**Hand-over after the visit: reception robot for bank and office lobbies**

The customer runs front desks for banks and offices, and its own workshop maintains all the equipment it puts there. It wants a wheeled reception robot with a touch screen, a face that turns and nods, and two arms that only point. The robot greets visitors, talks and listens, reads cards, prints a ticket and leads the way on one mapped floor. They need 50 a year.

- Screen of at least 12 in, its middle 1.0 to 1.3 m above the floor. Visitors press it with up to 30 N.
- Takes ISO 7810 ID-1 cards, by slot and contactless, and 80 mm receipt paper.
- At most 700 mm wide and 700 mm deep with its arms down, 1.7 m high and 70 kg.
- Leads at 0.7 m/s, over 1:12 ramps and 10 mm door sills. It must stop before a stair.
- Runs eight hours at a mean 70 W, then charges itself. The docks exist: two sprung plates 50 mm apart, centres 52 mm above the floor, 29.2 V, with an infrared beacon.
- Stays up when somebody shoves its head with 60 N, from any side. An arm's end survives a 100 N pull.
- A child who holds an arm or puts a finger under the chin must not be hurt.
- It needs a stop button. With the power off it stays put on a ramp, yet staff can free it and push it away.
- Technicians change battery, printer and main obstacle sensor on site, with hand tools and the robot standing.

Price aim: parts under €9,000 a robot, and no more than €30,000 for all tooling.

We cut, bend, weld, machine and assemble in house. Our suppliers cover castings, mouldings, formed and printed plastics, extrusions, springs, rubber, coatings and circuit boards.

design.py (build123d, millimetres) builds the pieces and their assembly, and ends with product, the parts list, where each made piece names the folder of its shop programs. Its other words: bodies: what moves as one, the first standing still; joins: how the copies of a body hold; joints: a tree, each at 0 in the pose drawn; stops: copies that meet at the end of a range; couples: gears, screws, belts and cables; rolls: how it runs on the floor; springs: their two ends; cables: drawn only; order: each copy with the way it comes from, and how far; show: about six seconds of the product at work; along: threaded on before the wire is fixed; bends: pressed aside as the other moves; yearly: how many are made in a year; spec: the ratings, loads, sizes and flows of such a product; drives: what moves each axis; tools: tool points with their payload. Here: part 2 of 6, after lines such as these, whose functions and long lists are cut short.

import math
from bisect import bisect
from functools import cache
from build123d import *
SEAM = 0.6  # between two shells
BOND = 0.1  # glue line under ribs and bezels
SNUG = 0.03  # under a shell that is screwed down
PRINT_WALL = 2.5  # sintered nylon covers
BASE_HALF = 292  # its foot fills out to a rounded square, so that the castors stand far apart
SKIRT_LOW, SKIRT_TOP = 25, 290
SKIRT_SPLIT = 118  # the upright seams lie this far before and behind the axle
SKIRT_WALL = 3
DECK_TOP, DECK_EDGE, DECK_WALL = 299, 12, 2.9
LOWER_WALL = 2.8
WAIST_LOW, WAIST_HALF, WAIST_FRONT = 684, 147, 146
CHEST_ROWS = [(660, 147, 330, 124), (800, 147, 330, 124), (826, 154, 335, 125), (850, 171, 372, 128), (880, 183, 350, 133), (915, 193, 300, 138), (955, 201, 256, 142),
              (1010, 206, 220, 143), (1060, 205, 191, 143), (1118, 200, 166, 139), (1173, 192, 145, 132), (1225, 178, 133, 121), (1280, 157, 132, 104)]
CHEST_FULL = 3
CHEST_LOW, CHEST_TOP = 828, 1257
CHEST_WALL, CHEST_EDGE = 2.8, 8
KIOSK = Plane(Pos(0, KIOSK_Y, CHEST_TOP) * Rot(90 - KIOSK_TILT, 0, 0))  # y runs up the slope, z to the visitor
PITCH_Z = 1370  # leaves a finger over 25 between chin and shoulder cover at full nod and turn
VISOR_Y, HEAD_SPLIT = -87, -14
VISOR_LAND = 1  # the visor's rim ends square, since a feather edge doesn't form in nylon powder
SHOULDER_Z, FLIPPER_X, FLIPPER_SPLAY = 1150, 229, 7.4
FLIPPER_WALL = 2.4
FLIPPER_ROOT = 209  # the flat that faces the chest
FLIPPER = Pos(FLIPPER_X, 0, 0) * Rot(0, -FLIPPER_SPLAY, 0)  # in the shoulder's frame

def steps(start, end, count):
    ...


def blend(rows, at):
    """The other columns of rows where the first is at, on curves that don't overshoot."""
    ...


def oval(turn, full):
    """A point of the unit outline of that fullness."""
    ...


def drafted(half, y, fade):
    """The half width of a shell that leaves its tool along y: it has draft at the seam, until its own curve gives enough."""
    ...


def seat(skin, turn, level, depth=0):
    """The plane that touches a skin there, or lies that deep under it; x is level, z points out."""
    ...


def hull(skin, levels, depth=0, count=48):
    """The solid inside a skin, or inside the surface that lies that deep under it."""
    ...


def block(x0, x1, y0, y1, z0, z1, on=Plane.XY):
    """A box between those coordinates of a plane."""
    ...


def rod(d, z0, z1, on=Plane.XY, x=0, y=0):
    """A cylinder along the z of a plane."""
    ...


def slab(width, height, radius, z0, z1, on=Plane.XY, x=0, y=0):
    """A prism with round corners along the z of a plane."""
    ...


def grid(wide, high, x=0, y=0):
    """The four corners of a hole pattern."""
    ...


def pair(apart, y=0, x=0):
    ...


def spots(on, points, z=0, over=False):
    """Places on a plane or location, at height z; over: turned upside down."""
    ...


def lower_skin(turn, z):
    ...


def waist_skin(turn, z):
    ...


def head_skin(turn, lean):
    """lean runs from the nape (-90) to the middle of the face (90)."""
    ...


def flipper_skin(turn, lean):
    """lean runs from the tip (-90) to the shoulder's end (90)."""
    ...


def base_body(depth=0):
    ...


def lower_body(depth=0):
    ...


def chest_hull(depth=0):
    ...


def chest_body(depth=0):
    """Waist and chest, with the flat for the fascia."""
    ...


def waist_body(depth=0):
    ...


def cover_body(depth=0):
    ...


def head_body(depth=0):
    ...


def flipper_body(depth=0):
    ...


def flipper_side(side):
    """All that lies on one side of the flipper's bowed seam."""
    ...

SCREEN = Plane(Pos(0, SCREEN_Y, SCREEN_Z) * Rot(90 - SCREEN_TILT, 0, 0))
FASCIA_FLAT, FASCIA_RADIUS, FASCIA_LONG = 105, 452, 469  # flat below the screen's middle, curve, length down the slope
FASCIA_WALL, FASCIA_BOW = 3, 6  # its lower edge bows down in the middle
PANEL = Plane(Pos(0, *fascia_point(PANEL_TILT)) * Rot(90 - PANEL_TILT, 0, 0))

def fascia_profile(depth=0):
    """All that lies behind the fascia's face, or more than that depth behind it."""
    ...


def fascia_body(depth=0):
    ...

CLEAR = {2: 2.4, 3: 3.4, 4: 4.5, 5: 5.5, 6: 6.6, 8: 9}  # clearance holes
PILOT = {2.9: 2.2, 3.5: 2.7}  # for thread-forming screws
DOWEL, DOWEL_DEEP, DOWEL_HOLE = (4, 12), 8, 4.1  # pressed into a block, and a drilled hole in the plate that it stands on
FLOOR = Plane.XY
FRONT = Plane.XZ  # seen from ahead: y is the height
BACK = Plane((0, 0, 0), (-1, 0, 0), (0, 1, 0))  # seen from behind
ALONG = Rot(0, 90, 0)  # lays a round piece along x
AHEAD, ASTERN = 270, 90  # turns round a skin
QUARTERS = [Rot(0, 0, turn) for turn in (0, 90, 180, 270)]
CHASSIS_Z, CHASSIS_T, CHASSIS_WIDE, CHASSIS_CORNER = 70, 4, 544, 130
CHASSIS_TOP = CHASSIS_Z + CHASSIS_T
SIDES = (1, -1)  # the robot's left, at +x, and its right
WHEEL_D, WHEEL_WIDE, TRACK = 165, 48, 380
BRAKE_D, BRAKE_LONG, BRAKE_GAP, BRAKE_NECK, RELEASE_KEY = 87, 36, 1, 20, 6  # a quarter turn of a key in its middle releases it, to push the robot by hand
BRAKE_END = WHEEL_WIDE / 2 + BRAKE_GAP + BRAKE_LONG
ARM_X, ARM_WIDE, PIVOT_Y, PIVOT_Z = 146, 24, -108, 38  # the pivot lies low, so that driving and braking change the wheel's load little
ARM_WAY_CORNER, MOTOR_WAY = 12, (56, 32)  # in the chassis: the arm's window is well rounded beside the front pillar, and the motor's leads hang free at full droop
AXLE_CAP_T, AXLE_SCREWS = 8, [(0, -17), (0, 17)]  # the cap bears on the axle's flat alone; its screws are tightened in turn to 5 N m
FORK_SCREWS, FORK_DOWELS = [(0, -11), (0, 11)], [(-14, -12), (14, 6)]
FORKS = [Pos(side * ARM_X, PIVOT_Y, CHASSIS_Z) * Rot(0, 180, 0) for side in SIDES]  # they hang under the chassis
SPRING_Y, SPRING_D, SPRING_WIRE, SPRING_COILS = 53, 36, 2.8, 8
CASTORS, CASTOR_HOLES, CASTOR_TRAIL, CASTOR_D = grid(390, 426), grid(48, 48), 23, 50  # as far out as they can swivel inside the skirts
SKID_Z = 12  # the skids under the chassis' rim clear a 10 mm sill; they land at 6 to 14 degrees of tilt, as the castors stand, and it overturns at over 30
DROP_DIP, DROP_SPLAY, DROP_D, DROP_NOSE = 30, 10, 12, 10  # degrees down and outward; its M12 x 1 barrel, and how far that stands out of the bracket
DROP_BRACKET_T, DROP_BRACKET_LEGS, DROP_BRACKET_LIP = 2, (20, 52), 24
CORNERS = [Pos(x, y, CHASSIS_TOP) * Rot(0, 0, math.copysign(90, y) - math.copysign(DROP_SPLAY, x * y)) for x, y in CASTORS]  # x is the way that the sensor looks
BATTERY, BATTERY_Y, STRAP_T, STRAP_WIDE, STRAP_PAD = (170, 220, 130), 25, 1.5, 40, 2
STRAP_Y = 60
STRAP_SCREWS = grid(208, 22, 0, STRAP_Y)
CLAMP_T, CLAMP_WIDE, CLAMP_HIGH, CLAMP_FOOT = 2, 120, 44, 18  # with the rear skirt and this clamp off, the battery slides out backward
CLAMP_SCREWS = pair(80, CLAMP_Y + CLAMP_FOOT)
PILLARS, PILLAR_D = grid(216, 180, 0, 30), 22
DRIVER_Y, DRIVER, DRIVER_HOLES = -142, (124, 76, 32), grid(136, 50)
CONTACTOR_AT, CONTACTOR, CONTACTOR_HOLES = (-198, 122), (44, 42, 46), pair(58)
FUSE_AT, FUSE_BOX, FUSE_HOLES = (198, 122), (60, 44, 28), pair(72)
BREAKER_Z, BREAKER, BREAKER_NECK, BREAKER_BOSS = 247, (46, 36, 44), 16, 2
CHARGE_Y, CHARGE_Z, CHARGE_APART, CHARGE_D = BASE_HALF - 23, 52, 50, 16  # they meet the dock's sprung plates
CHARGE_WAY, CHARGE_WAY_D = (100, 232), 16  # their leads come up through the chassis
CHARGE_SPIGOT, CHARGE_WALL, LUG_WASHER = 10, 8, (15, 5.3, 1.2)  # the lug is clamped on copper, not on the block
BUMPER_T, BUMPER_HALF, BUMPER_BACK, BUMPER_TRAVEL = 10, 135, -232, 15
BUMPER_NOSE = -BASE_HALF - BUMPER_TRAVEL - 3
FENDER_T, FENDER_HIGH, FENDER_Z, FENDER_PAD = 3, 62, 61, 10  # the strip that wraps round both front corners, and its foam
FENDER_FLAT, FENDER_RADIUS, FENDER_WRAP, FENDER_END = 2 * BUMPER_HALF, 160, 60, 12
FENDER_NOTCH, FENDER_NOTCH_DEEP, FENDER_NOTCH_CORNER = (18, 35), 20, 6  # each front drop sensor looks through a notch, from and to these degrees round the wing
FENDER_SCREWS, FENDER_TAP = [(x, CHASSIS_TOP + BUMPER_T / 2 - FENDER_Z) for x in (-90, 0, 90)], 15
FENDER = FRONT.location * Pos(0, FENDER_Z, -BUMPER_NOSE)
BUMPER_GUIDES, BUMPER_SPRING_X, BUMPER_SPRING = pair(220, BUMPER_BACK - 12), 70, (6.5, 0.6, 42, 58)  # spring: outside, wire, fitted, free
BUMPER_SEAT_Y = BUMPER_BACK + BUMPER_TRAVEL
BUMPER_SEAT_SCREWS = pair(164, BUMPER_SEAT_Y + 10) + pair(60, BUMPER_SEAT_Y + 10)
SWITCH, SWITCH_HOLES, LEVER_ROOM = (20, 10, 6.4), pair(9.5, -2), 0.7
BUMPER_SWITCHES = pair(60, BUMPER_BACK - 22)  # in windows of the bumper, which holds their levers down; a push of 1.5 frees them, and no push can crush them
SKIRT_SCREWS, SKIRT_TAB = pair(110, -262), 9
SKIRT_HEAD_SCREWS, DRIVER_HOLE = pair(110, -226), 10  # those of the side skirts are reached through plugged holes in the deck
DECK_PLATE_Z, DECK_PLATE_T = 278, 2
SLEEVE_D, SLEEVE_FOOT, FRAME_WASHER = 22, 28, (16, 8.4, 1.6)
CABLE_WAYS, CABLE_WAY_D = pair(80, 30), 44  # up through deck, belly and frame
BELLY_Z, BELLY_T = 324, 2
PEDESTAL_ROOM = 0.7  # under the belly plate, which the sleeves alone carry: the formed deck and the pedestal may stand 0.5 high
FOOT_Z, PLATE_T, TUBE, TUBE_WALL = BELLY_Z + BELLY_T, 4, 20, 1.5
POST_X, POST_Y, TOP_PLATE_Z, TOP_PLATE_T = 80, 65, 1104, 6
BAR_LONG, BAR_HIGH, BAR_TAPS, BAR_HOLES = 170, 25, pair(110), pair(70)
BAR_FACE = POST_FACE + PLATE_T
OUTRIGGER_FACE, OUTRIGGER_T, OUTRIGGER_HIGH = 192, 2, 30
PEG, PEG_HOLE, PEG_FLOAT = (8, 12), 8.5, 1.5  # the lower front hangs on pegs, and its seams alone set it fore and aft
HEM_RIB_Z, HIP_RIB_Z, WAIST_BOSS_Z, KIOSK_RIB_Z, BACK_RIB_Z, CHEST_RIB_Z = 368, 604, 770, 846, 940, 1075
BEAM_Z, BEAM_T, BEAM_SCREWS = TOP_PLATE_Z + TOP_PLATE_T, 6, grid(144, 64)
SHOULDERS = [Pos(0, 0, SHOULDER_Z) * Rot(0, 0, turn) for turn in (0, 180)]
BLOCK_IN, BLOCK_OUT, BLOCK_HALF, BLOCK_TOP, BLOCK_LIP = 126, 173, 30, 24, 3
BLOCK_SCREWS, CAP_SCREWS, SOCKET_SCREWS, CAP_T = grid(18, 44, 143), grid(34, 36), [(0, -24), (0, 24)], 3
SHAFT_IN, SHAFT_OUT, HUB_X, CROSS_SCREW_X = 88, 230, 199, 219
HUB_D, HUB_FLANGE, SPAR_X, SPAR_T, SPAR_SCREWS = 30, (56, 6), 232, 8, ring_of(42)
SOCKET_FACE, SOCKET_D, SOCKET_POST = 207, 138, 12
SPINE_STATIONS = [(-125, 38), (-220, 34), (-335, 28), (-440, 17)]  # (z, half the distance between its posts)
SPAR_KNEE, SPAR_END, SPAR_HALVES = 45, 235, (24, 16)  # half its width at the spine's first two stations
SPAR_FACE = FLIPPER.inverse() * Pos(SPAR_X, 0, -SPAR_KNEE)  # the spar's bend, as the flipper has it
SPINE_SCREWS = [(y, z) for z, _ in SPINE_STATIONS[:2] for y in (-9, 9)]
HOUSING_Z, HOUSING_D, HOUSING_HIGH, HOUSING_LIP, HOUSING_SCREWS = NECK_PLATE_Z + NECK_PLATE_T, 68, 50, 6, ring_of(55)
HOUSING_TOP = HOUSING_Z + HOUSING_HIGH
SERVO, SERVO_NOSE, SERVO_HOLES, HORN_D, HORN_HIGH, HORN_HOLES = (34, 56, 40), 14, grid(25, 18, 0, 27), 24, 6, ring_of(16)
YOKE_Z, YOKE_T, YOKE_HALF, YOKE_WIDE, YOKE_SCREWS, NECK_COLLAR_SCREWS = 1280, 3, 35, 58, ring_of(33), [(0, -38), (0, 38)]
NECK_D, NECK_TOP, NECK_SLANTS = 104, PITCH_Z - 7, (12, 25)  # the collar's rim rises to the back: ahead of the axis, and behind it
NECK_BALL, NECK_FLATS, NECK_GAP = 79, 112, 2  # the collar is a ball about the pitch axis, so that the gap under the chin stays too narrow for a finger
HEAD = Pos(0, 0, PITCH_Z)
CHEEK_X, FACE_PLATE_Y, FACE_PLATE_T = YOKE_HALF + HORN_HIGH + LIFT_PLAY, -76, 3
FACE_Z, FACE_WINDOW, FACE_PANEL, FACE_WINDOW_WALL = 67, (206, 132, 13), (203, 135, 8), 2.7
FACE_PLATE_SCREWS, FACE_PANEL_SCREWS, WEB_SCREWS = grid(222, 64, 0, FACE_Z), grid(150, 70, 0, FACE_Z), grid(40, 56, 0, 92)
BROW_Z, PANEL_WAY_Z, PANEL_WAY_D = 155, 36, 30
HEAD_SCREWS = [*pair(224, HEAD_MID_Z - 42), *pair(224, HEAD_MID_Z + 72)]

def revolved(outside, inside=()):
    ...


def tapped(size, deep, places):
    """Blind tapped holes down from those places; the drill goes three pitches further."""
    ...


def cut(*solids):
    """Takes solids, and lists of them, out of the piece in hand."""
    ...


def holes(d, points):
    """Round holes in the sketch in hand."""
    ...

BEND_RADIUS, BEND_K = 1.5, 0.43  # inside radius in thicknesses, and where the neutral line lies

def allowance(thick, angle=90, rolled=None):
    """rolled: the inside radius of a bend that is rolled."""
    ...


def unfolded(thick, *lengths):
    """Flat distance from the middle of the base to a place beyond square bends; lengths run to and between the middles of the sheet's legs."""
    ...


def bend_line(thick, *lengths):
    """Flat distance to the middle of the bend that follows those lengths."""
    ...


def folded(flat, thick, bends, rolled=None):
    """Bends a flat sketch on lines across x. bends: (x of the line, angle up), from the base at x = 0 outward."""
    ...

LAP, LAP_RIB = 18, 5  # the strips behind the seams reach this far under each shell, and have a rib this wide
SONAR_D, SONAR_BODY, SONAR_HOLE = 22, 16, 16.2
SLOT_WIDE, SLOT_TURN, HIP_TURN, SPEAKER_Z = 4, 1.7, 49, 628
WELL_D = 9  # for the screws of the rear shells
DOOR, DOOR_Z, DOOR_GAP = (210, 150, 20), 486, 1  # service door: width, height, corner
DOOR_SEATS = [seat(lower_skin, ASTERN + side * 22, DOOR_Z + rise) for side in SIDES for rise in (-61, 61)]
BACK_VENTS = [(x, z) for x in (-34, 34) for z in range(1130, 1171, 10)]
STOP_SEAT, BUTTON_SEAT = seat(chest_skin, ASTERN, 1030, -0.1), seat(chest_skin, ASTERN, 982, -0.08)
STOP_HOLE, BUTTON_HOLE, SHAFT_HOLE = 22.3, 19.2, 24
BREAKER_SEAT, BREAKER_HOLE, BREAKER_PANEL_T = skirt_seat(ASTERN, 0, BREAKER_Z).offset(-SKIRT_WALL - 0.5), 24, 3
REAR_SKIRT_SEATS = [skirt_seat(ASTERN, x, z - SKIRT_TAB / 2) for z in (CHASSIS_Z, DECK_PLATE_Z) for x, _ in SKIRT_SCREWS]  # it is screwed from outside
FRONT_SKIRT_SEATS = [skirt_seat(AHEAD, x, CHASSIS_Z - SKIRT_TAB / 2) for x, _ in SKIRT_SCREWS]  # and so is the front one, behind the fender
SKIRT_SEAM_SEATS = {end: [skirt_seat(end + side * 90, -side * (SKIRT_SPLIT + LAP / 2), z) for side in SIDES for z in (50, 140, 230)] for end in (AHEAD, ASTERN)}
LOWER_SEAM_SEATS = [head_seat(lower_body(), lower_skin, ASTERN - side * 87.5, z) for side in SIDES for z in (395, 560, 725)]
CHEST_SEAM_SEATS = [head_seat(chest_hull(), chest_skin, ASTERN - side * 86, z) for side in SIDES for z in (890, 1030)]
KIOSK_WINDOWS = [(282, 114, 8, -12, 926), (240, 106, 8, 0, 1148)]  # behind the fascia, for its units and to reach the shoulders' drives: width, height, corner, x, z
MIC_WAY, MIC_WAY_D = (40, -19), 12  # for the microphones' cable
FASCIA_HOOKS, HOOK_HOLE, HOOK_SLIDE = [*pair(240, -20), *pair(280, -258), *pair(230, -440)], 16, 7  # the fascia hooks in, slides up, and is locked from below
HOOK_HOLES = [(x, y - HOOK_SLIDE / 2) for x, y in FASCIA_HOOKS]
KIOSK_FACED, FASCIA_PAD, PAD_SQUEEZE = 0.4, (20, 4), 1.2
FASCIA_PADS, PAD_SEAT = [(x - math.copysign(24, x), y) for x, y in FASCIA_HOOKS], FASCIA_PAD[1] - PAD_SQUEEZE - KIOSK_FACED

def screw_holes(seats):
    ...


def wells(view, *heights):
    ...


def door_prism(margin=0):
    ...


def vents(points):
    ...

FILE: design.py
SHOULDER_HOLES = [(d, Plane(place * ALONG * Pos(point))) for place in SHOULDERS for d, point in ((SHAFT_HOLE, (0, 0)), *[(SOCKET_POST + 1, point) for point in SOCKET_SCREWS])]


def shoulder_holes():
    return [rod(d, 180, 210, place) for d, place in SHOULDER_HOLES]


def kiosk_windows():
    return [slab(wide, high, corner, 80, 300, FRONT, x, z) for wide, high, corner, x, z in KIOSK_WINDOWS]


def make_chest_front():
    with BuildPart() as shell:
        add(chest_body() & block(-300, 300, -SEAM / 2, -300, CHEST_LOW, CHEST_TOP))
        cut(chest_body(CHEST_WALL))
        cut(block(-300, 300, -800, 100, -KIOSK_FACED, 10, KIOSK))
        cut(shoulder_holes(), kiosk_windows(), wells(FRONT, KIOSK_RIB_Z, CHEST_RIB_Z), rod(MIC_WAY_D, -4, 1, KIOSK, *MIC_WAY), [rod(HOOK_HOLE, -4, 1, KIOSK, *point) for point in HOOK_HOLES])
    return shell.part


def make_chest_rear():
    with BuildPart() as shell:
        add(chest_body() & block(-300, 300, SEAM / 2, 300, WAIST_LOW, CHEST_TOP))
        cut(chest_body(CHEST_WALL))
        cut(shoulder_holes(), wells(BACK, BACK_RIB_Z, CHEST_RIB_Z), rod(STOP_HOLE, -8, 4, STOP_SEAT), rod(BUTTON_HOLE, -8, 4, BUTTON_SEAT), vents(BACK_VENTS), screw_holes(CHEST_SEAM_SEATS))
    return shell.part


def flipper_seat(y, z):
    """The plane that touches the black half there."""
    lean = min(steps(-80, 80, 320), key=lambda lean: abs(flipper_skin(90, lean).Z - z))
    turn = min(steps(20, 160, 280), key=lambda turn: abs(flipper_skin(turn, lean).Y - y))
    return seat(flipper_skin, turn, lean, -BOND * (2 if z == SPINE_STATIONS[0][0] else 1))


FLIPPER_SEATS = [flipper_seat(side * half, z) for z, half in SPINE_STATIONS for side in SIDES]
HUB_HOLE, KEY_HOLE = HUB_D + 2, 10
FLIPPER_AXIS = Plane(FLIPPER.inverse() * ALONG)  # the shoulder's axis as the flipper has it


@cache
def black_body(depth=0):
    """The flipper with the flat that lies against the shoulder."""
    body = flipper_body(depth) - block(-200, 200, -200, 200, 0, FLIPPER_ROOT + depth, FLIPPER_AXIS)
    flat = min(body.faces().filter_by(GeomType.PLANE), key=lambda face: face.normal_at().dot(FLIPPER_AXIS.z_dir))
    return body if depth else body.solid().fillet(FLIPPER_WALL + 1, flat.edges())


def make_flipper_outer():
    with BuildPart() as shell:
        add(flipper_body() & flipper_side(1))
        cut(flipper_body(FLIPPER_WALL))
    return shell.part


@cache
def flipper_inner():
    with BuildPart(mode=Mode.PRIVATE) as shell:
        add(black_body() & flipper_side(-1))
        cut(black_body(FLIPPER_WALL))
        cut(rod(HUB_HOLE, FLIPPER_ROOT - 1, FLIPPER_ROOT + 5, FLIPPER_AXIS), [rod(CLEAR[3], -5, 3, place) for place in FLIPPER_SEATS])
    return shell.part


def key_way(side):
    """From the hub's cross screw out through the back of the flipper."""
    return Plane(FLIPPER.inverse() * Pos(CROSS_SCREW_X, 0, 0) * Rot(-90 * side, 0, 0))


def make_left_flipper_inner():
    with BuildPart() as shell:
        add(flipper_inner())
        cut(rod(KEY_HOLE, 40, 90, key_way(1)))  # for the cross screw
    return shell.part


def make_right_flipper_inner():
    with BuildPart() as shell:
        add(flipper_inner())
        cut(rod(KEY_HOLE, 40, 90, key_way(-1)))  # for the cross screw
    return shell.part


def face_prism(margin):
    wide, high, corner = FACE_WINDOW
    return slab(wide + 2 * margin, high + 2 * margin, corner + margin, 90, 130, FRONT, 0, FACE_Z)


def make_face_window():
    with BuildPart() as window:
        add(head_body() & face_prism(0))
        cut(head_body(FACE_WINDOW_WALL))
    return window.part


# ---------------------------------------------------------------- sintered nylon covers, ribs and seats
# Ribs, tabs and laps are bonded in a fixture that takes the shell by its trimmed rim, and them by their holes
RIB_WIDE, RIB_HIGH, PAD_T, BOSS_D = 136, 26, 2.5, 9


def pad(body, wall, within, gap=BOND):
    """A layer that lies against the inside of a shell."""
    return (body(wall + gap) & within) - body(wall + BOND + PAD_T)


def seam_lap(body, wall, side, y, low, high, rib_deep, seats):
    """Bonded behind one shell's edge; the next shell lies on it, and is screwed to its bosses."""
    seats = [place for place in seats if place.origin.X * side > 0]
    with BuildPart(mode=Mode.PRIVATE) as lap:
        add(body(wall + 1) & block(side * 100, side * 300, y - LAP_RIB / 2, y + LAP_RIB / 2, low + 2, high - 2))
        cut(body(wall + BOND + PAD_T).moved(Pos(-side * rib_deep, 0, 0)))
        add(pad(body, wall, block(side * 100, side * 300, y - LAP, y + LAP, low, high), SNUG))
        add([rod(BOSS_D, -13, -wall - 1, place) for place in seats])
        cut([rod(PILOT[2.9], -13, 0, place) for place in seats])
    return lap.part


def skirt_lap(side):
    return seam_lap(base_body, SKIRT_WALL, side, -SKIRT_SPLIT, SKIRT_LOW + 5, DECK_PLATE_Z - 4, 7, SKIRT_SEAM_SEATS[AHEAD])


def body_lap(side):
    return seam_lap(lower_body, LOWER_WALL, side, 0, 380, 740, 15, LOWER_SEAM_SEATS)


def chest_lap(side):
    return seam_lap(chest_hull, CHEST_WALL, side, 0, CHEST_LOW + 12, 1110, 13, CHEST_SEAM_SEATS)


def make_left_skirt_lap():
    """Turned half round, it serves the right rear seam too."""
    with BuildPart() as lap:
        add(skirt_lap(1))
    return lap.part


def make_right_skirt_lap():
    with BuildPart() as lap:
        add(skirt_lap(-1))
    return lap.part


def make_left_body_lap():
    with BuildPart() as lap:
        add(body_lap(1))
    return lap.part


def make_right_body_lap():
    with BuildPart() as lap:
        add(body_lap(-1))
    return lap.part


def make_left_chest_lap():
    with BuildPart() as lap:
        add(chest_lap(1))
    return lap.part


def make_right_chest_lap():
    with BuildPart() as lap:
        add(chest_lap(-1))
    return lap.part


def skirt_tab(z, reach, screws, hole, low, high):
    with BuildPart(mode=Mode.PRIVATE) as tab:
        add(pad(base_body, SKIRT_WALL, block(-RIB_WIDE / 2, RIB_WIDE / 2, -200, -300, low, high), SNUG))
        for x, y in screws:
            add(base_body(SKIRT_WALL + BOND + 1) & slab(16, 2 * reach, 7, z - SKIRT_TAB, z, FLOOR, x, y + 8 - reach))
        cut([rod(hole, z - SKIRT_TAB, z, FLOOR, *point) for point in screws])
    return tab.part


@cache
def skirt_foot():
    """Its two skids bear on the chassis, and reach out under the skirt. The side skirts are bonded to theirs; the front and rear ones are screwed on."""
    heel, shin, under = SKIRT_SCREWS[0][1] + 8, 7 - BASE_HALF, CHASSIS_Z - SKIRT_TAB
    with BuildPart(mode=Mode.PRIVATE) as foot:
        add(skirt_tab(CHASSIS_Z, 30, SKIRT_SCREWS, CLEAR[4], SKIRT_LOW + 10, CHASSIS_Z))
        with BuildSketch(*[Plane.YZ.offset(x) for x, _ in SKIRT_SCREWS]) as skid:
            Polygon((heel, under), (shin, under), (shin, SKIRT_LOW - 2), (-BASE_HALF, SKIRT_LOW - 2), (-BASE_HALF, SKID_Z), (heel, SKID_Z), align=None)
            fillet(skid.vertices().group_by(Axis.Y)[0], 4)
        extrude(amount=8, both=True)
        cut([rod(WELL_D, SKID_Z, under, FLOOR, *point) for point in SKIRT_SCREWS], [rod(PILOT[2.9], -15, 0, place) for place in FRONT_SKIRT_SEATS])
    return foot.part


def make_skirt_foot():
    with BuildPart() as foot:
        add(skirt_foot())
    return foot.part


def make_skirt_head():
    with BuildPart() as head:
        add(skirt_tab(DECK_PLATE_Z, 30, SKIRT_HEAD_SCREWS, PILOT[3.5], DECK_PLATE_Z - RIB_HIGH, DECK_PLATE_Z))
    return head.part


def make_breaker_panel():
    """The rear skirt's head; it stays under the deck plate with the breaker when the skirt comes off."""
    (left, y), (right, _) = SKIRT_HEAD_SCREWS
    with BuildPart() as panel:
        add(skirt_tab(DECK_PLATE_Z, 30, SKIRT_HEAD_SCREWS, PILOT[3.5], BREAKER_Z - 20, DECK_PLATE_Z).rotate(Axis.Z, 180))
        add(base_body(SKIRT_WALL + BOND + 1) & block(left, right, -y + 12, 300, DECK_PLATE_Z - SKIRT_TAB + 2, DECK_PLATE_Z))
        add(rod(BREAKER_HOLE + 6, -BREAKER_PANEL_T, 0, BREAKER_SEAT))
        cut(rod(BREAKER_HOLE, 0, 4, BREAKER_SEAT), rod(BREAKER_NECK + 0.4, -8, 4, BREAKER_SEAT), [rod(PILOT[2.9], -15, 0, place) for place in REAR_SKIRT_SEATS[2:]])
    return panel.part


def rib(body, wall, view, z, face, pegs=()):
    """Ties a shell to a bar or outrigger; it has wells for screws from outside, and may have pegs."""
    with BuildPart(mode=Mode.PRIVATE) as tie:
        add(block(-BAR_TAPS[1][0], BAR_TAPS[1][0], z - 1.25, z + 1.25, face, 300, view))
        add([*[rod(WELL_D + 5, face, 300, view, x, z) for x, _ in BAR_TAPS], *[rod(BOSS_D + 1, face, 300, view, x, z) for x, _ in pegs]])
        add(body(wall + BOND + 1), mode=Mode.INTERSECT)
        add(pad(body, wall, block(-RIB_WIDE / 2, RIB_WIDE / 2, z - RIB_HIGH / 2, z + RIB_HIGH / 2, face, 300, view)))
        for x, _ in pegs:
            add(revolved([PEG]).moved(view.location * Pos(x, z, face - PEG[1] + 1)))
        cut([rod(WELL_D, face + 4, 300, view, x, z) for x, _ in BAR_TAPS], [rod(CLEAR[4], face, face + 4, view, x, z) for x, _ in BAR_TAPS])
    return tie.part


def make_hem_rib():
    with BuildPart() as tie:
        add(rib(lower_body, LOWER_WALL, FRONT, HEM_RIB_Z, OUTRIGGER_FACE, BAR_HOLES))
    return tie.part


def make_hip_rib():
    with BuildPart() as tie:
        add(rib(lower_body, LOWER_WALL, FRONT, HIP_RIB_Z, OUTRIGGER_FACE, BAR_HOLES))
    return tie.part


def make_lower_kiosk_rib():
    with BuildPart() as tie:
        add(rib(chest_body, CHEST_WALL, FRONT, KIOSK_RIB_Z, OUTRIGGER_FACE))
    return tie.part


def make_upper_kiosk_rib():
    with BuildPart() as tie:
        add(rib(chest_body, CHEST_WALL, FRONT, CHEST_RIB_Z, BAR_FACE))
    return tie.part


def make_lower_back_rib():
    with BuildPart() as tie:
        add(rib(chest_body, CHEST_WALL, BACK, BACK_RIB_Z, BAR_FACE))
    return tie.part


def make_upper_back_rib():
    with BuildPart() as tie:
        add(rib(chest_body, CHEST_WALL, BACK, CHEST_RIB_Z, BAR_FACE))
    return tie.part


def make_door_frame():
    wide, high, corner = DOOR
    with BuildPart() as frame:
        add(door_prism(12))
        cut(slab(wide - 16, high - 16, corner + 24, 150, 300, BACK, 0, DOOR_Z), lower_body(LOWER_WALL + BOND + PAD_T))
        add([rod(BOSS_D, -14, 0, place) for place in DOOR_SEATS])
        add(lower_body(LOWER_WALL + 0.03), mode=Mode.INTERSECT)
        cut([rod(PILOT[2.9], -14, 0, place) for place in DOOR_SEATS])
    return frame.part


SPEAKER, SPEAKER_CUT, SPEAKER_HOLES, SPEAKER_SET = 78, 73, grid(63, 63), 22
SPEAKER_SEATS = [seat(lower_skin, AHEAD + side * HIP_TURN, SPEAKER_Z, SPEAKER_SET) for side in SIDES]


@cache
def speaker_duct():
    """Carries the left loudspeaker behind its slots."""
    place = SPEAKER_SEATS[0]
    with BuildPart(mode=Mode.PRIVATE) as duct:
        add(slab(SPEAKER + 6, SPEAKER + 6, 12, 0, 30, place))
        cut(slab(SPEAKER - 2, SPEAKER - 2, 8, 3, 30, place), rod(SPEAKER_CUT - 3, 0, 3, place))
        add([rod(7, 0, 10, place, *point) for point in SPEAKER_HOLES])
        add(lower_body(LOWER_WALL + BOND), mode=Mode.INTERSECT)
        cut([rod(PILOT[2.9], 0, 10, place, *point) for point in SPEAKER_HOLES])
    return duct.part


def make_left_speaker_duct():
    with BuildPart() as duct:
        add(speaker_duct())
    return duct.part


def make_right_speaker_duct():
    with BuildPart() as duct:
        add(speaker_duct().mirror(Plane.YZ))
    return duct.part


def make_pedestal():
    """Hides the pillars and cables in the lidar's slot."""
    (left, front), (right, back), corner = PILLARS[0], PILLARS[3], SLEEVE_D / 2 + 5
    with BuildPart() as pedestal:
        with BuildSketch():
            with Locations((0, (front + back) / 2)):
                for radius, mode in ((corner, Mode.ADD), (corner - PRINT_WALL, Mode.SUBTRACT)):
                    RectangleRounded(right - left + 2 * radius, back - front + 2 * radius, radius, mode=mode)
            with Locations(*PILLARS):
                Circle(corner - 1)
            holes(SLEEVE_D + 0.6, PILLARS)
        extrude(amount=BELLY_Z - DECK_TOP - PEDESTAL_ROOM)
    return pedestal.part


LINER_D, LINER_BORE, LINER_COLLAR = CABLE_WAY_D - 0.6, 39, 50


def make_deck_liner():
    """Keeps the cables off the edges of deck plate, deck and belly plate; its collar is caught between the first two."""
    collar = DECK_TOP - DECK_WALL - DECK_PLATE_Z - DECK_PLATE_T - 0.2
    steps_up = [(LINER_D, DECK_PLATE_T + 1), (LINER_COLLAR, collar), (LINER_D, FOOT_Z - DECK_PLATE_Z - DECK_PLATE_T - collar + 1)]
    with BuildPart() as liner:
        add(revolved(steps_up, [(LINER_BORE, sum(length for _, length in steps_up))]))
    return liner.part


def make_beam_liner():
    with BuildPart() as liner:
        add(revolved([(LINER_D, TOP_PLATE_T + BEAM_T + 1), (LINER_COLLAR, PRINT_WALL)], [(LINER_BORE, TOP_PLATE_T + BEAM_T + 1 + PRINT_WALL)]))
    return liner.part


def make_contact_block():
    """The rear skirt's foot; between its skids it carries the charging contacts."""
    half = SKIRT_SCREWS[1][0] - WELL_D / 2 - 2
    with BuildPart() as holder:
        add(skirt_foot().rotate(Axis.Z, 180))
        add(block(-half, half, CHARGE_Y - CHARGE_WALL, CHARGE_Y, CHARGE_Z - 13, CHASSIS_Z))
        add(block(-2, 2, CHARGE_Y - 22, CHARGE_Y, CHARGE_Z - 13, CHASSIS_Z))  # parts the two poles
        cut([rod(CHARGE_SPIGOT + 0.3, CHARGE_Y - CHARGE_WALL, CHARGE_Y, BACK, *point) for point in pair(CHARGE_APART, CHARGE_Z)],
            [rod(CHARGE_D + 0.6, CHARGE_Y, 300, BACK, *point) for point in pair(CHARGE_APART, CHARGE_Z)])
    return holder.part


BUMPER_SPRINGS = [Plane((side * BUMPER_SPRING_X, BUMPER_SEAT_Y + 3, CHASSIS_TOP + BUMPER_T / 2), (1, 0, 0), (0, -1, 0)) for side in SIDES]


def make_bumper_seat():
    """Backs the bumper's springs, and stops it along its whole length."""
    with BuildPart() as bar:
        add(slab(180, 18, 3, CHASSIS_TOP, CHASSIS_TOP + BUMPER_T, FLOOR, 0, BUMPER_SEAT_Y + 9))
        cut([rod(BUMPER_SPRING[0] + 0.6, 0, 10, place) for place in BUMPER_SPRINGS], [rod(CLEAR[4], CHASSIS_TOP, CHASSIS_TOP + BUMPER_T, FLOOR, *point) for point in BUMPER_SEAT_SCREWS])
    return bar.part


WAIST_WINDOW, WAIST_WINDOW_Z, WAIST_LENS_Z = (128, 50, 15), 714, 721
POD_D, POD_HIGH = 38, 13
POD_SEATS = [seat(waist_skin, AHEAD + side * 60, 774, 1.5) for side in SIDES]


def waist_prism(margin):
    wide, high, corner = WAIST_WINDOW
    return slab(wide + 2 * margin, high + 2 * margin, corner + margin, 100, 160, FRONT, 0, WAIST_WINDOW_Z)


def make_waist():
    """The front of the waist, and the shelf that closes the chest from below."""
    with BuildPart() as waist:
        add(waist_body() & block(-200, 200, -SEAM / 2, -300, WAIST_LOW, CHEST_LOW - 2))
        add(chest_body() & block(-200, 200, -SEAM / 2, -300, CHEST_LOW - SEAM - PRINT_WALL, CHEST_LOW - SEAM))
        cut(waist_body(PRINT_WALL))
        add(pad(waist_body, PRINT_WALL - 1, waist_prism(4)))
        cut(waist_prism(0.3) - waist_body(2 + BOND), waist_prism(-6))
        add([rod(BOSS_D + 1, BAR_FACE, WAIST_FRONT - 1.5, FRONT, x, WAIST_BOSS_Z) for x, _ in BAR_HOLES])
        add([waist_body(1) & block(x - 1.25, x + 1.25, WAIST_BOSS_Z, WAIST_BOSS_Z + 30, BAR_FACE, 200, FRONT) for x, _ in BAR_HOLES])
        add([waist_body(0.5) & rod(POD_D + 4, -5, 2, place) for place in POD_SEATS])
        cut([rod(PILOT[3.5], BAR_FACE, BAR_FACE + 14, FRONT, x, WAIST_BOSS_Z) for x, _ in BAR_HOLES],
            [rod(POD_D + 0.6, 0, 5, place) for place in POD_SEATS], [rod(SONAR_HOLE, -8, 0, place) for place in POD_SEATS])
    return waist.part


CAMERA, CAMERA_SCREWS = 24, pair(17)
WAIST_CAMERA = FRONT.location * Pos(0, WAIST_LENS_Z, WAIST_FRONT - 14)


def make_waist_window():
    with BuildPart() as window:
        add((waist_body() & waist_prism(0)) - waist_body(2))
        add([rod(5, 3, 13, Plane(WAIST_CAMERA), *point) for point in CAMERA_SCREWS])
        cut(rod(11, 0, 20, Plane(WAIST_CAMERA)), [rod(1.7, 3, 11, Plane(WAIST_CAMERA), *point) for point in CAMERA_SCREWS])
    return window.part


GLASS, GLASS_T, SCREEN_ACTIVE, SCREEN_BODY, VESA = (308, 190), 2, (292, 163), (298, 176, 14), grid(75, 75)  # VESA 75
MIC_Y, MIC_PITCH, MIC_D = 116, 32, 3.5
MICS = [(k * MIC_PITCH, MIC_Y) for k in (-1.5, -0.5, 0.5, 1.5)]
PRINTER_X, PRINTER_DOOR, PAPER_SLOT, PAPER_Y = -91, (136, 96), (82, 3.5), 27  # 80 mm paper
PRINTER, PRINTER_SCREWS, UNIT_SET = (112, 76, 88), grid(90, 112, PRINTER_X), 18
DOOR_MAGNETS, DOOR_RUN_OUT = pair(PRINTER_DOOR[0] - 11, 0, PRINTER_X), 10
READER_X, READER_PAD, READER_PAD_Y, READER_PAD_DEEP = 80, (69, 88), 2, 2
CARD_SLOT, CARD_Y = (58, 3.5), -48  # for an ISO 7810 ID-1 card
ID_READER_SCREWS, CARD_READER_SCREWS = pair(96, 14, READER_X), pair(96, CARD_Y, READER_X)
FASCIA_JOINT = -GLASS[1] / 2 + 2  # too long for the printer, it is bonded from two pieces along the screen's lower edge
FASCIA_LOCK = Plane(KIOSK.location * Pos(0, -FASCIA_LONG, 12) * Rot(90, 0, 0))  # the screw under its lower edge


def fascia_layer(outer, inner, within):
    return (fascia_profile(outer) & within) - fascia_profile(inner)


def printer_prism(margin):
    """The door runs out over the fascia's left edge."""
    return slab(PRINTER_DOOR[0] + 2 * (margin + DOOR_RUN_OUT), PRINTER_DOOR[1] + 2 * margin, 3, -20, 5, PANEL, PRINTER_X - DOOR_RUN_OUT)


@cache
def whole_fascia():
    with BuildPart(mode=Mode.PRIVATE) as fascia:
        add(fascia_body())
        cut(fascia_body(FASCIA_WALL))
        behind = GLASS_T + SCREEN_BODY[2]
        inside = [block(-170, 170, FASCIA_JOINT - 8, GLASS[1] / 2 + 3, -8, -1, SCREEN),  # the rebate's backing
                  *[block(-170, 170, y - 7, y + 7, -behind - 4, -1, SCREEN) for y in (VESA[0][1], VESA[3][1])],
                  fascia_layer(1, 7, printer_prism(3)), fascia_layer(1, READER_PAD_DEEP + PRINT_WALL, slab(READER_PAD[0] + 8, READER_PAD[1] + 30, 3, -20, 5, PANEL, READER_X, -8)),
                  *[rod(BOSS_D + 2, 0, 70, KIOSK, *point) for point in FASCIA_HOOKS],
                  *[rod(d, PAD_SEAT, top, KIOSK, *point) for d, top in ((BOSS_D, 70), (FASCIA_PAD[0], PAD_SEAT + PAD_T)) for point in FASCIA_PADS],
                  *[rod(BOSS_D, -UNIT_SET, 0, PANEL, *point) for point in (*PRINTER_SCREWS, *ID_READER_SCREWS, *CARD_READER_SCREWS)]]
        room = fascia_body(1) & block(-200, 200, -500, 50, 0, 100, KIOSK)
        add([solid for feature in inside for solid in (room & feature).solids()])
        add(slab(CARD_SLOT[0] + 4, 2.4, 1.2, -5, 1.5, PANEL, READER_X, CARD_Y + 4.2))  # the ledge that a card rests on
        add([rod(4, -2, 1, PANEL, *point) for point in pair(READER_PAD[0] + 7, READER_PAD_Y, READER_X)])
        for x, y in FASCIA_HOOKS:
            add([rod(HOOK_HOLE - HOOK_SLIDE - 1.4, -CHEST_WALL - 2, 1, KIOSK, x, y), revolved([(HOOK_HOLE - 1, 4)]).moved(KIOSK.location * Pos(x, y + HOOK_SLIDE / 2, -CHEST_WALL - SNUG - 4))])
        cut(slab(GLASS[0] + 1, GLASS[1] + 0.6, 3.5, -GLASS_T - BOND, 1, SCREEN), slab(SCREEN_BODY[0] + 1, SCREEN_BODY[1] + 1, 2, -behind, 0, SCREEN))
        cut(fascia_layer(-1, FASCIA_WALL, printer_prism(0.4)), slab(PRINTER[0] + 2, PRINTER_DOOR[1] - 10, 3, -20, 5, PANEL, PRINTER_X),
            fascia_layer(-1, READER_PAD_DEEP, slab(*READER_PAD, 3, -20, 5, PANEL, READER_X, READER_PAD_Y)))
        cut(slab(*CARD_SLOT, 1.5, -12, 5, PANEL, READER_X, CARD_Y), [rod(MIC_D, -4, 1, SCREEN, *point) for point in MICS],
            [rod(CLEAR[4], -behind - 4, -behind, SCREEN, *point) for point in VESA], rod(4, -FASCIA_WALL - 1, 1, FASCIA_LOCK),
            [rod(PILOT[2.9], -UNIT_SET, -UNIT_SET + 10, PANEL, *point) for point in (*PRINTER_SCREWS, *ID_READER_SCREWS, *CARD_READER_SCREWS)],
            [rod(6.1, -FASCIA_WALL - 2.05, 0, PANEL, *point) for point in DOOR_MAGNETS])
    return fascia.part


def make_upper_fascia():
    with BuildPart() as bezel:
        add((whole_fascia() & block(-200, 200, FASCIA_JOINT + BOND, 300, -150, 10, SCREEN)).moved(KIOSK.location.inverse()))
    return bezel.part


def make_lower_fascia():
    with BuildPart() as panel:
        add((whole_fascia() & block(-200, 200, FASCIA_JOINT, -500, -150, 10, SCREEN)).moved(KIOSK.location.inverse()))
    return panel.part


def make_fascia_lug():
    """Bonded to the chest; the fascia's one screw draws it up against this."""
    edge, under = FASCIA_WALL - FASCIA_LONG + SNUG, BOND - KIOSK_FACED
    with BuildPart() as lug:
        add([block(-40, 40, edge + 4, edge + 36, under, under + PAD_T), block(-6, 6, edge, edge + 18, BOND, 17)])
        cut(rod(PILOT[3.5], -FASCIA_WALL - 18, 0, Plane(KIOSK.location.inverse() * FASCIA_LOCK.location)))
    return lug.part


def make_fascia_pad():
    """As it is when free."""
    with BuildPart() as cushion:
        with BuildSketch():
            Circle(FASCIA_PAD[0] / 2)
        extrude(amount=FASCIA_PAD[1])
    return cushion.part


def make_printer_door():
    with BuildPart(mode=Mode.PRIVATE) as door:
        add(fascia_body() & printer_prism(0))
        cut(fascia_profile(FASCIA_WALL))
        cut(slab(*PAPER_SLOT, 1.5, -12, 5, PANEL, PRINTER_X, PAPER_Y), [rod(6.1, -6, -FASCIA_WALL + 2, PANEL, *point) for point in DOOR_MAGNETS])
        cut(slab(18, 5, 2.5, -12, 5, PANEL, PRINTER_X, -PRINTER_DOOR[1] / 2))  # for a finger nail
    with BuildPart() as lying:
        add(door.part.moved(PANEL.location.inverse()))
    return lying.part


HOOD_WIDE, HOOD_HIGH, HOOD_Y, HOOD_CORNER, DEPTH_CAMERA = 168, 25, 87, 16, (99, 17, 18)
HOOD_SEAT = HOOD_Y - 2 - BOND  # the floor of the window's rebate
COVER_LOW = CHEST_TOP + SEAM / 2
DEPTH_LENSES = [(-36, 8), (12, 8), (34, 9)]  # (x, diameter)


def hood_outline(margin):
    """The depth camera's hood seen from ahead, less that margin."""
    with BuildSketch(mode=Mode.PRIVATE) as outline:
        with Locations((0, COVER_LOW + HOOD_HIGH / 2)):
            Rectangle(HOOD_WIDE - 2 * margin, HOOD_HIGH - 2 * margin)
        fillet(outline.vertices().group_by(Axis.Y)[-1], HOOD_CORNER - margin)
        if margin:  # the window's lower corners are round too
            fillet(outline.vertices().group_by(Axis.Y)[0], HOOD_HIGH - HOOD_CORNER - margin - 1)
    return outline.sketch


def hood(margin, back, front):
    return Solid.extrude(FRONT.offset(back) * hood_outline(margin).face(), (0, back - front, 0))


def neck_ball(margin):
    """About the pitch axis, with a flat at each side; grown by that margin."""
    half = NECK_FLATS / 2 + margin
    return Solid.make_sphere(NECK_BALL + margin, Plane.YZ) & block(-half, half, -100, 100, -100, 100)


def neck_body(margin, low):
    """The ball on the drum that turns in the shoulder cover."""
    return (neck_ball(margin).moved(HEAD) & block(-100, 100, -100, 100, low, PITCH_Z + 30)) + rod(NECK_D + 2 * margin, low, PITCH_Z)

def make_shoulder_cover():
    with BuildPart() as cover:
        add(cover_body() & block(-200, 200, -200, 200, COVER_LOW, 1320))
        add(hood(0, 48, HOOD_Y))
        cut(cover_body(PRINT_WALL))
        add(hood(0, HOOD_SEAT - PRINT_WALL, HOOD_Y))  # the frame that the window is bonded to
        cut(hood(3.5, 55, HOOD_Y), hood(1.5, HOOD_SEAT, HOOD_Y + 4))
        add(cover_body(1) & neck_body(NECK_GAP + PRINT_WALL, HOUSING_TOP))  # the well that the neck turns in
        cut(neck_body(NECK_GAP, HOUSING_TOP + PRINT_WALL), rod(46, HOUSING_TOP, 1320), [rod(CLEAR[4], HOUSING_TOP, 1320, FLOOR, *point) for point in HOUSING_SCREWS])
    return cover.part


def make_neck_collar():
    ahead, behind = (block(-100, 100, -100, 100, 0, 80, Plane(Pos(0, 0, NECK_TOP) * Rot(slant, 0, 0))) for slant in NECK_SLANTS)
    with BuildPart() as collar:
        add(neck_body(0, YOKE_Z - PRINT_WALL))
        cut(neck_body(-PRINT_WALL, YOKE_Z))
        cut(rod(46, YOKE_Z - 5, YOKE_Z), [rod(CLEAR[3], YOKE_Z - 5, YOKE_Z, FLOOR, *point) for point in NECK_COLLAR_SCREWS],
            ahead & behind, rod(HORN_D + 6, -NECK_FLATS, NECK_FLATS, Plane.YZ, 0, PITCH_Z))
    return collar.part


def make_shoulder_socket():
    """The black cone between chest and flipper; z is the shoulder's axis."""
    cap = BLOCK_OUT + CAP_T
    with BuildPart() as socket:
        with BuildSketch(Plane.XZ):
            Polygon((HUB_D / 2 + 1, SOCKET_FACE), (SOCKET_D / 2, SOCKET_FACE), (SOCKET_D / 2 + 22, SOCKET_FACE - 44), (SOCKET_D / 2 + 19, SOCKET_FACE - 44),
                    (SOCKET_D / 2 - 2, SOCKET_FACE - PRINT_WALL), (HUB_D / 2 + 1, SOCKET_FACE - PRINT_WALL), align=None)
        revolve(axis=Axis.Z)
        cut(socket_room().moved((SHOULDERS[0] * ALONG).inverse()))
        add([rod(SOCKET_POST, cap, SOCKET_FACE - 1, FLOOR, *point) for point in SOCKET_SCREWS])
        cut([rod(8.2, cap + 4, SOCKET_FACE, FLOOR, *point) for point in SOCKET_SCREWS], [rod(CLEAR[4], cap, cap + 4, FLOOR, *point) for point in SOCKET_SCREWS])
    return socket.part


def socket_room():
    """The chest's side with a gap, as full behind as ahead, so that one socket fits both shoulders."""
    def side_skin(turn, z):
        half, front, _ = blend(CHEST_ROWS, z)
        x, y = oval(turn + 180, CHEST_FULL)
        return Vector(drafted(half, front * y, front / 3.5) * x, front * y, z)
    return hull(side_skin, steps(SHOULDER_Z - 110, SHOULDER_Z + 110, 6), -SEAM)


def make_flipper_spine():
    """Bonded into the white half; the spar and the black half are screwed to it."""
    edge, face = 2, SPAR_FACE.position.X + SPAR_T
    with BuildPart() as spine:
        add(block(edge + 8, 60, -1.25, 1.25, SPINE_STATIONS[0][0], SPINE_STATIONS[-1][0]))
        add([block(edge, 60, -half - 2, half + 2, z - 4, z + 4) for z, half in SPINE_STATIONS])
        add(flipper_body(FLIPPER_WALL + BOND), mode=Mode.INTERSECT)
        add([flipper_body(FLIPPER_WALL + 0.02) & rod(8, -(edge + 3 - place.origin.X) / -place.z_dir.X, 0, place) for place in FLIPPER_SEATS])
        cut([block(edge - 1, face, -half - 0.5, half + 0.5, z - 5, z + 5) for (z, _), half in zip(SPINE_STATIONS, SPAR_HALVES)])  # the spar's seats
        cut([rod(PILOT[2.9], -13, 0, place) for place in FLIPPER_SEATS], [rod(PILOT[3.5], face, face + 12, Plane.YZ, *point) for point in SPINE_SCREWS])
    return spine.part


BROW, BROW_CORNER, BROW_RIM, BROW_DEEP = (68, 30), 9, 3, 1.5  # the camera lies in a hollow, whose rim is as high as wide
CHIN_SEAT = seat(head_skin, 270, 35)


@cache
def head_shell(front, back):
    with BuildPart(mode=Mode.PRIVATE) as shell:
        add(head_body() & block(-200, 200, front, back, -100, 250))
        cut(head_body(PRINT_WALL))
    return shell.part


def make_head_front():
    plate = -FACE_PLATE_Y + FACE_PLATE_T
    with BuildPart() as shell:
        add(head_shell(VISOR_Y, HEAD_SPLIT - SEAM / 2))
        add(head_body(1) & block(-200, 200, VISOR_Y, VISOR_Y + PRINT_WALL, -100, 250))  # the visor's seat
        add([rod(BOSS_D, plate, -VISOR_Y + 4, FRONT, *point) for point in FACE_PLATE_SCREWS])
        add([head_body(1) & slab(70, BOSS_D, BOSS_D / 2, -HEAD_SPLIT, -HEAD_SPLIT + 14, FRONT, x + math.copysign(30, x), z) for x, z in HEAD_SCREWS])
        cut(slab(FACE_PANEL[0] + 2, FACE_PANEL[1] + 2, 2, plate, 100, FRONT, 0, FACE_Z), slab(CAMERA + 3, CAMERA + 2, 2, plate, 100, FRONT, 0, BROW_Z), neck_ball(NECK_GAP), rod(3, -5, 2, CHIN_SEAT))
        cut([rod(PILOT[2.9], plate, plate + 11, FRONT, *point) for point in FACE_PLATE_SCREWS], [rod(PILOT[3.5], -HEAD_SPLIT, -HEAD_SPLIT + 14, FRONT, *point) for point in HEAD_SCREWS])
    return shell.part


def make_head_rear():
    with BuildPart() as shell:
        add(head_shell(HEAD_SPLIT + SEAM / 2, 200))
        add([head_body(1) & rod(12, HEAD_SPLIT, 150, BACK, *point) for point in HEAD_SCREWS])
        cut(neck_ball(NECK_GAP), [rod(8, HEAD_SPLIT + 4, 150, BACK, *point) for point in HEAD_SCREWS], [rod(4, HEAD_SPLIT, HEAD_SPLIT + 4, BACK, *point) for point in HEAD_SCREWS])
    return shell.part


def brow_prism(margin):
    with BuildPart(mode=Mode.PRIVATE) as prism:
        with BuildSketch(FRONT.offset(-VISOR_Y + 1)) as brow:
            with Locations((0, BROW_Z)):
                Trapezoid(*BROW, 72)
            fillet(brow.vertices(), BROW_CORNER)
            offset(amount=-margin)
        extrude(amount=40)
    return prism.part


def make_visor():
    with BuildPart() as visor:
        add(head_body() & block(-200, 200, -200, VISOR_Y - BOND - VISOR_LAND, -100, 250))
        extrude(visor.faces().filter_by(Plane.XZ).sort_by(Axis.Y)[-1], amount=VISOR_LAND)
        add(brow_prism(0) & head_body(-BROW_RIM))
        cut(head_body(FACE_WINDOW_WALL + BOND + 2), brow_prism(BROW_RIM) - head_body(BROW_DEEP))
        cut(face_prism(0.5) - head_body(FACE_WINDOW_WALL + BOND), face_prism(-5), rod(11, 80, 130, FRONT, 0, BROW_Z))
    return visor.part


# ---------------------------------------------------------------- cut, bent and welded pieces
def plate(sketch, thick):
    with BuildPart(mode=Mode.PRIVATE) as flat:
        extrude(sketch, amount=thick)
    return flat.part


def moved(points, places):
    """The points of a pattern at each of several places."""
    return [tuple((place * Pos(point)).position)[:2] for place in places for point in points]


def shifted(points, origins):
    return moved(points, [Pos(origin) for origin in origins])


CASTOR_PLATES = [corner * Pos(0, 0, -CHASSIS_T) * Rot(0, 0, 45) for corner in CORNERS]


def make_chassis_plate():
    with BuildPart() as chassis:
        with BuildSketch():
            RectangleRounded(CHASSIS_WIDE, CHASSIS_WIDE, CHASSIS_CORNER)
            with Locations(*pair(TRACK)):
                RectangleRounded(WHEEL_WIDE + 12, WHEEL_D + 19, 6, mode=Mode.SUBTRACT)
            with Locations(*pair(TRACK + BRAKE_END)):
                RectangleRounded(BRAKE_END + 6, BRAKE_D + 17, 6, mode=Mode.SUBTRACT)
            with Locations(*pair(2 * ARM_X + 10, -20)):
                RectangleRounded(ARM_WIDE + 20, 124, ARM_WAY_CORNER, mode=Mode.SUBTRACT)
            with Locations(*pair(2 * ARM_X - 32)):  # for the motors' cables
                RectangleRounded(*MOTOR_WAY, 6, mode=Mode.SUBTRACT)
            holes(CHARGE_WAY_D, [CHARGE_WAY])
            holes(5, BUMPER_GUIDES + CLAMP_SCREWS)
            holes(4, moved(SKIRT_SCREWS, QUARTERS) + shifted(DRIVER_HOLES, [(0, DRIVER_Y)]) + shifted(CONTACTOR_HOLES, [CONTACTOR_AT]) + shifted(FUSE_HOLES, [FUSE_AT]))
            holes(4, STRAP_SCREWS + BUMPER_SEAT_SCREWS)
            holes(CLEAR[6], moved(CASTOR_HOLES, CASTOR_PLATES) + moved(FORK_SCREWS, FORKS) + pair(2 * ARM_X, SPRING_Y))
            holes(DOWEL_HOLE, moved(FORK_DOWELS, FORKS))
            holes(2, shifted(SWITCH_HOLES, BUMPER_SWITCHES))
            holes(CLEAR[8], PILLARS)
        extrude(amount=CHASSIS_T)
    return chassis.part


KNEE_GAIN = (BEND_RADIUS + 0.5) * DROP_BRACKET_T * math.tan(math.radians(DROP_DIP / 2)) - allowance(DROP_BRACKET_T, DROP_DIP) / 2  # of each leg, in bending
DROP_KNEE = unfolded(DROP_BRACKET_T, *DROP_BRACKET_LEGS) - KNEE_GAIN
DROP_BRACKET_BENDS = [(-bend_line(DROP_BRACKET_T, DROP_BRACKET_LEGS[0]), 90), (-DROP_KNEE, DROP_DIP)]  # it rises behind the castor's axis, and leans out over it
CORNER_SCREWS = moved(CASTOR_HOLES, [Rot(0, 0, 45)])  # the two on x = 0 hold the sensor's bracket too


def sensor_bracket_flat():
    eye = DROP_KNEE + DROP_BRACKET_LIP - KNEE_GAIN
    with BuildSketch(mode=Mode.PRIVATE) as flat:
        RectangleRounded(16, 86, 4)
        with Locations((4, 0)):
            RectangleRounded(eye + 17, 26, 3, align=(Align.MAX, Align.CENTER))
        holes(CLEAR[6], [point for point in CORNER_SCREWS if abs(point[0]) < 1])
        holes(DROP_D + 0.5, [(-eye, 0)])
    return flat.sketch


def make_sensor_bracket():
    with BuildPart() as bracket:
        add(folded(sensor_bracket_flat(), DROP_BRACKET_T, DROP_BRACKET_BENDS))
    return bracket.part


def make_axle_cap():
    with BuildPart() as cap:
        with BuildSketch():
            RectangleRounded(ARM_WIDE, 54, 4)
            holes(CLEAR[6], AXLE_SCREWS)
        extrude(amount=AXLE_CAP_T)
    return cap.part


TRAY_LIP = BATTERY[1] / 2 + STRAP_T / 2
BATTERY_TRAY_BENDS = [(-bend_line(STRAP_T, TRAY_LIP), 90)]


def battery_tray_flat():
    """x runs aft; the lip is at the front."""
    with BuildSketch(mode=Mode.PRIVATE) as flat:
        with Locations((BATTERY[1] / 2, 0)):
            RectangleRounded(unfolded(STRAP_T, TRAY_LIP, 25) + BATTERY[1] / 2, BATTERY[0], 5, align=(Align.MAX, Align.CENTER))
        with Locations((STRAP_Y - BATTERY_Y, 0)):
            RectangleRounded(STRAP_WIDE + 4, 232, 5)
        holes(CLEAR[4], [(y - BATTERY_Y, x) for x, y in STRAP_SCREWS])
    return flat.sketch


def make_battery_tray():
    with BuildPart() as tray:
        add(folded(battery_tray_flat(), STRAP_T, BATTERY_TRAY_BENDS))
    return tray.part


STRAP_LEGS = (BATTERY[0] / 2 + 0.5 + STRAP_T / 2, BATTERY[2] + 0.5)  # the battery slides in under it
STRAP_BENDS = [(side * bend_line(STRAP_T, *STRAP_LEGS[:count]), angle) for side in SIDES for count, angle in ((1, -90), (2, 90))]


def battery_strap_flat():
    with BuildSketch(mode=Mode.PRIVATE) as flat:
        RectangleRounded(2 * unfolded(STRAP_T, *STRAP_LEGS, 28), STRAP_WIDE, 4)
        holes(CLEAR[4], [(math.copysign(unfolded(STRAP_T, *STRAP_LEGS, abs(x) - STRAP_LEGS[0]), x), y - STRAP_Y) for x, y in STRAP_SCREWS])
    return flat.sketch


def make_battery_strap():
    with BuildPart() as strap:
        add(folded(battery_strap_flat(), STRAP_T, STRAP_BENDS))
    return strap.part


CLAMP_BENDS = [(bend_line(CLAMP_T, CLAMP_FOOT - CLAMP_T / 2), 90)]


def battery_clamp_flat():
    """x runs ahead from its screws."""
    with BuildSketch(mode=Mode.PRIVATE) as flat:
        with Locations((-12, 0)):
            RectangleRounded(unfolded(CLAMP_T, CLAMP_FOOT - CLAMP_T / 2, CLAMP_HIGH) + 12, CLAMP_WIDE, 4, align=(Align.MIN, Align.CENTER))
        with Locations(*[(0, x) for x, _ in CLAMP_SCREWS]):
            SlotCenterToCenter(4, CLEAR[5], mode=Mode.SUBTRACT)
    return flat.sketch


def make_battery_clamp():
    with BuildPart() as clamp:
        add(folded(battery_clamp_flat(), CLAMP_T, CLAMP_BENDS))
    return clamp.part


def make_strap_pad():
    with BuildPart() as cushion:
        with BuildSketch():
            RectangleRounded(CLAMP_WIDE - 10, 16, 3)
        extrude(amount=STRAP_PAD)
    return cushion.part


def make_bumper():
    with BuildPart() as bumper:
        with BuildSketch():
            with Locations((0, BUMPER_BACK)):
                RectangleRounded(2 * BUMPER_HALF, BUMPER_BACK - BUMPER_NOSE, 8, align=(Align.CENTER, Align.MAX))
            with Locations(*[(x, y - BUMPER_TRAVEL / 2 - 0.5) for x, y in BUMPER_GUIDES + SKIRT_SCREWS]):  # for its guides, and the tips of the skirt's screws
                SlotCenterToCenter(BUMPER_TRAVEL + 0.7, 6.3, rotation=90, mode=Mode.SUBTRACT)
            with Locations(*[(x, y + SWITCH[1] / 2 + LEVER_ROOM) for x, y in BUMPER_SWITCHES]):
                RectangleRounded(SWITCH[0] + 9, SWITCH[1] + BUMPER_TRAVEL + 3, 3, align=(Align.CENTER, Align.MAX), mode=Mode.SUBTRACT)
        extrude(amount=BUMPER_T)
        cut([rod(BUMPER_SPRING[0] + 0.5, 0, BUMPER_SPRING[2], Plane(Pos(0, 0, -CHASSIS_TOP) * place.location)) for place in BUMPER_SPRINGS],
            tapped(4, FENDER_TAP, spots(Pos(0, 0, -CHASSIS_TOP) * FENDER, FENDER_SCREWS)))
    return bumper.part


def fender_bends(thick, radius):
    return [(side * (FENDER_FLAT + allowance(thick, FENDER_WRAP, radius)) / 2, -FENDER_WRAP) for side in SIDES]


def fender_flat(thick, radius, hole):
    with BuildSketch(mode=Mode.PRIVATE) as flat:
        RectangleRounded(FENDER_FLAT + 2 * (allowance(thick, FENDER_WRAP, radius) + FENDER_END), FENDER_HIGH, 8)
        start, end = (FENDER_FLAT / 2 + allowance(thick, turn, radius) for turn in FENDER_NOTCH)
        with Locations(*pair(start + end, FENDER_HIGH / 2)):
            Rectangle(end - start, 2 * FENDER_NOTCH_DEEP, mode=Mode.SUBTRACT)
        fillet([corner for corner in flat.vertices() if start - 1 < abs(corner.X) < end + 1], FENDER_NOTCH_CORNER)
        holes(hole, FENDER_SCREWS)
    return flat.sketch
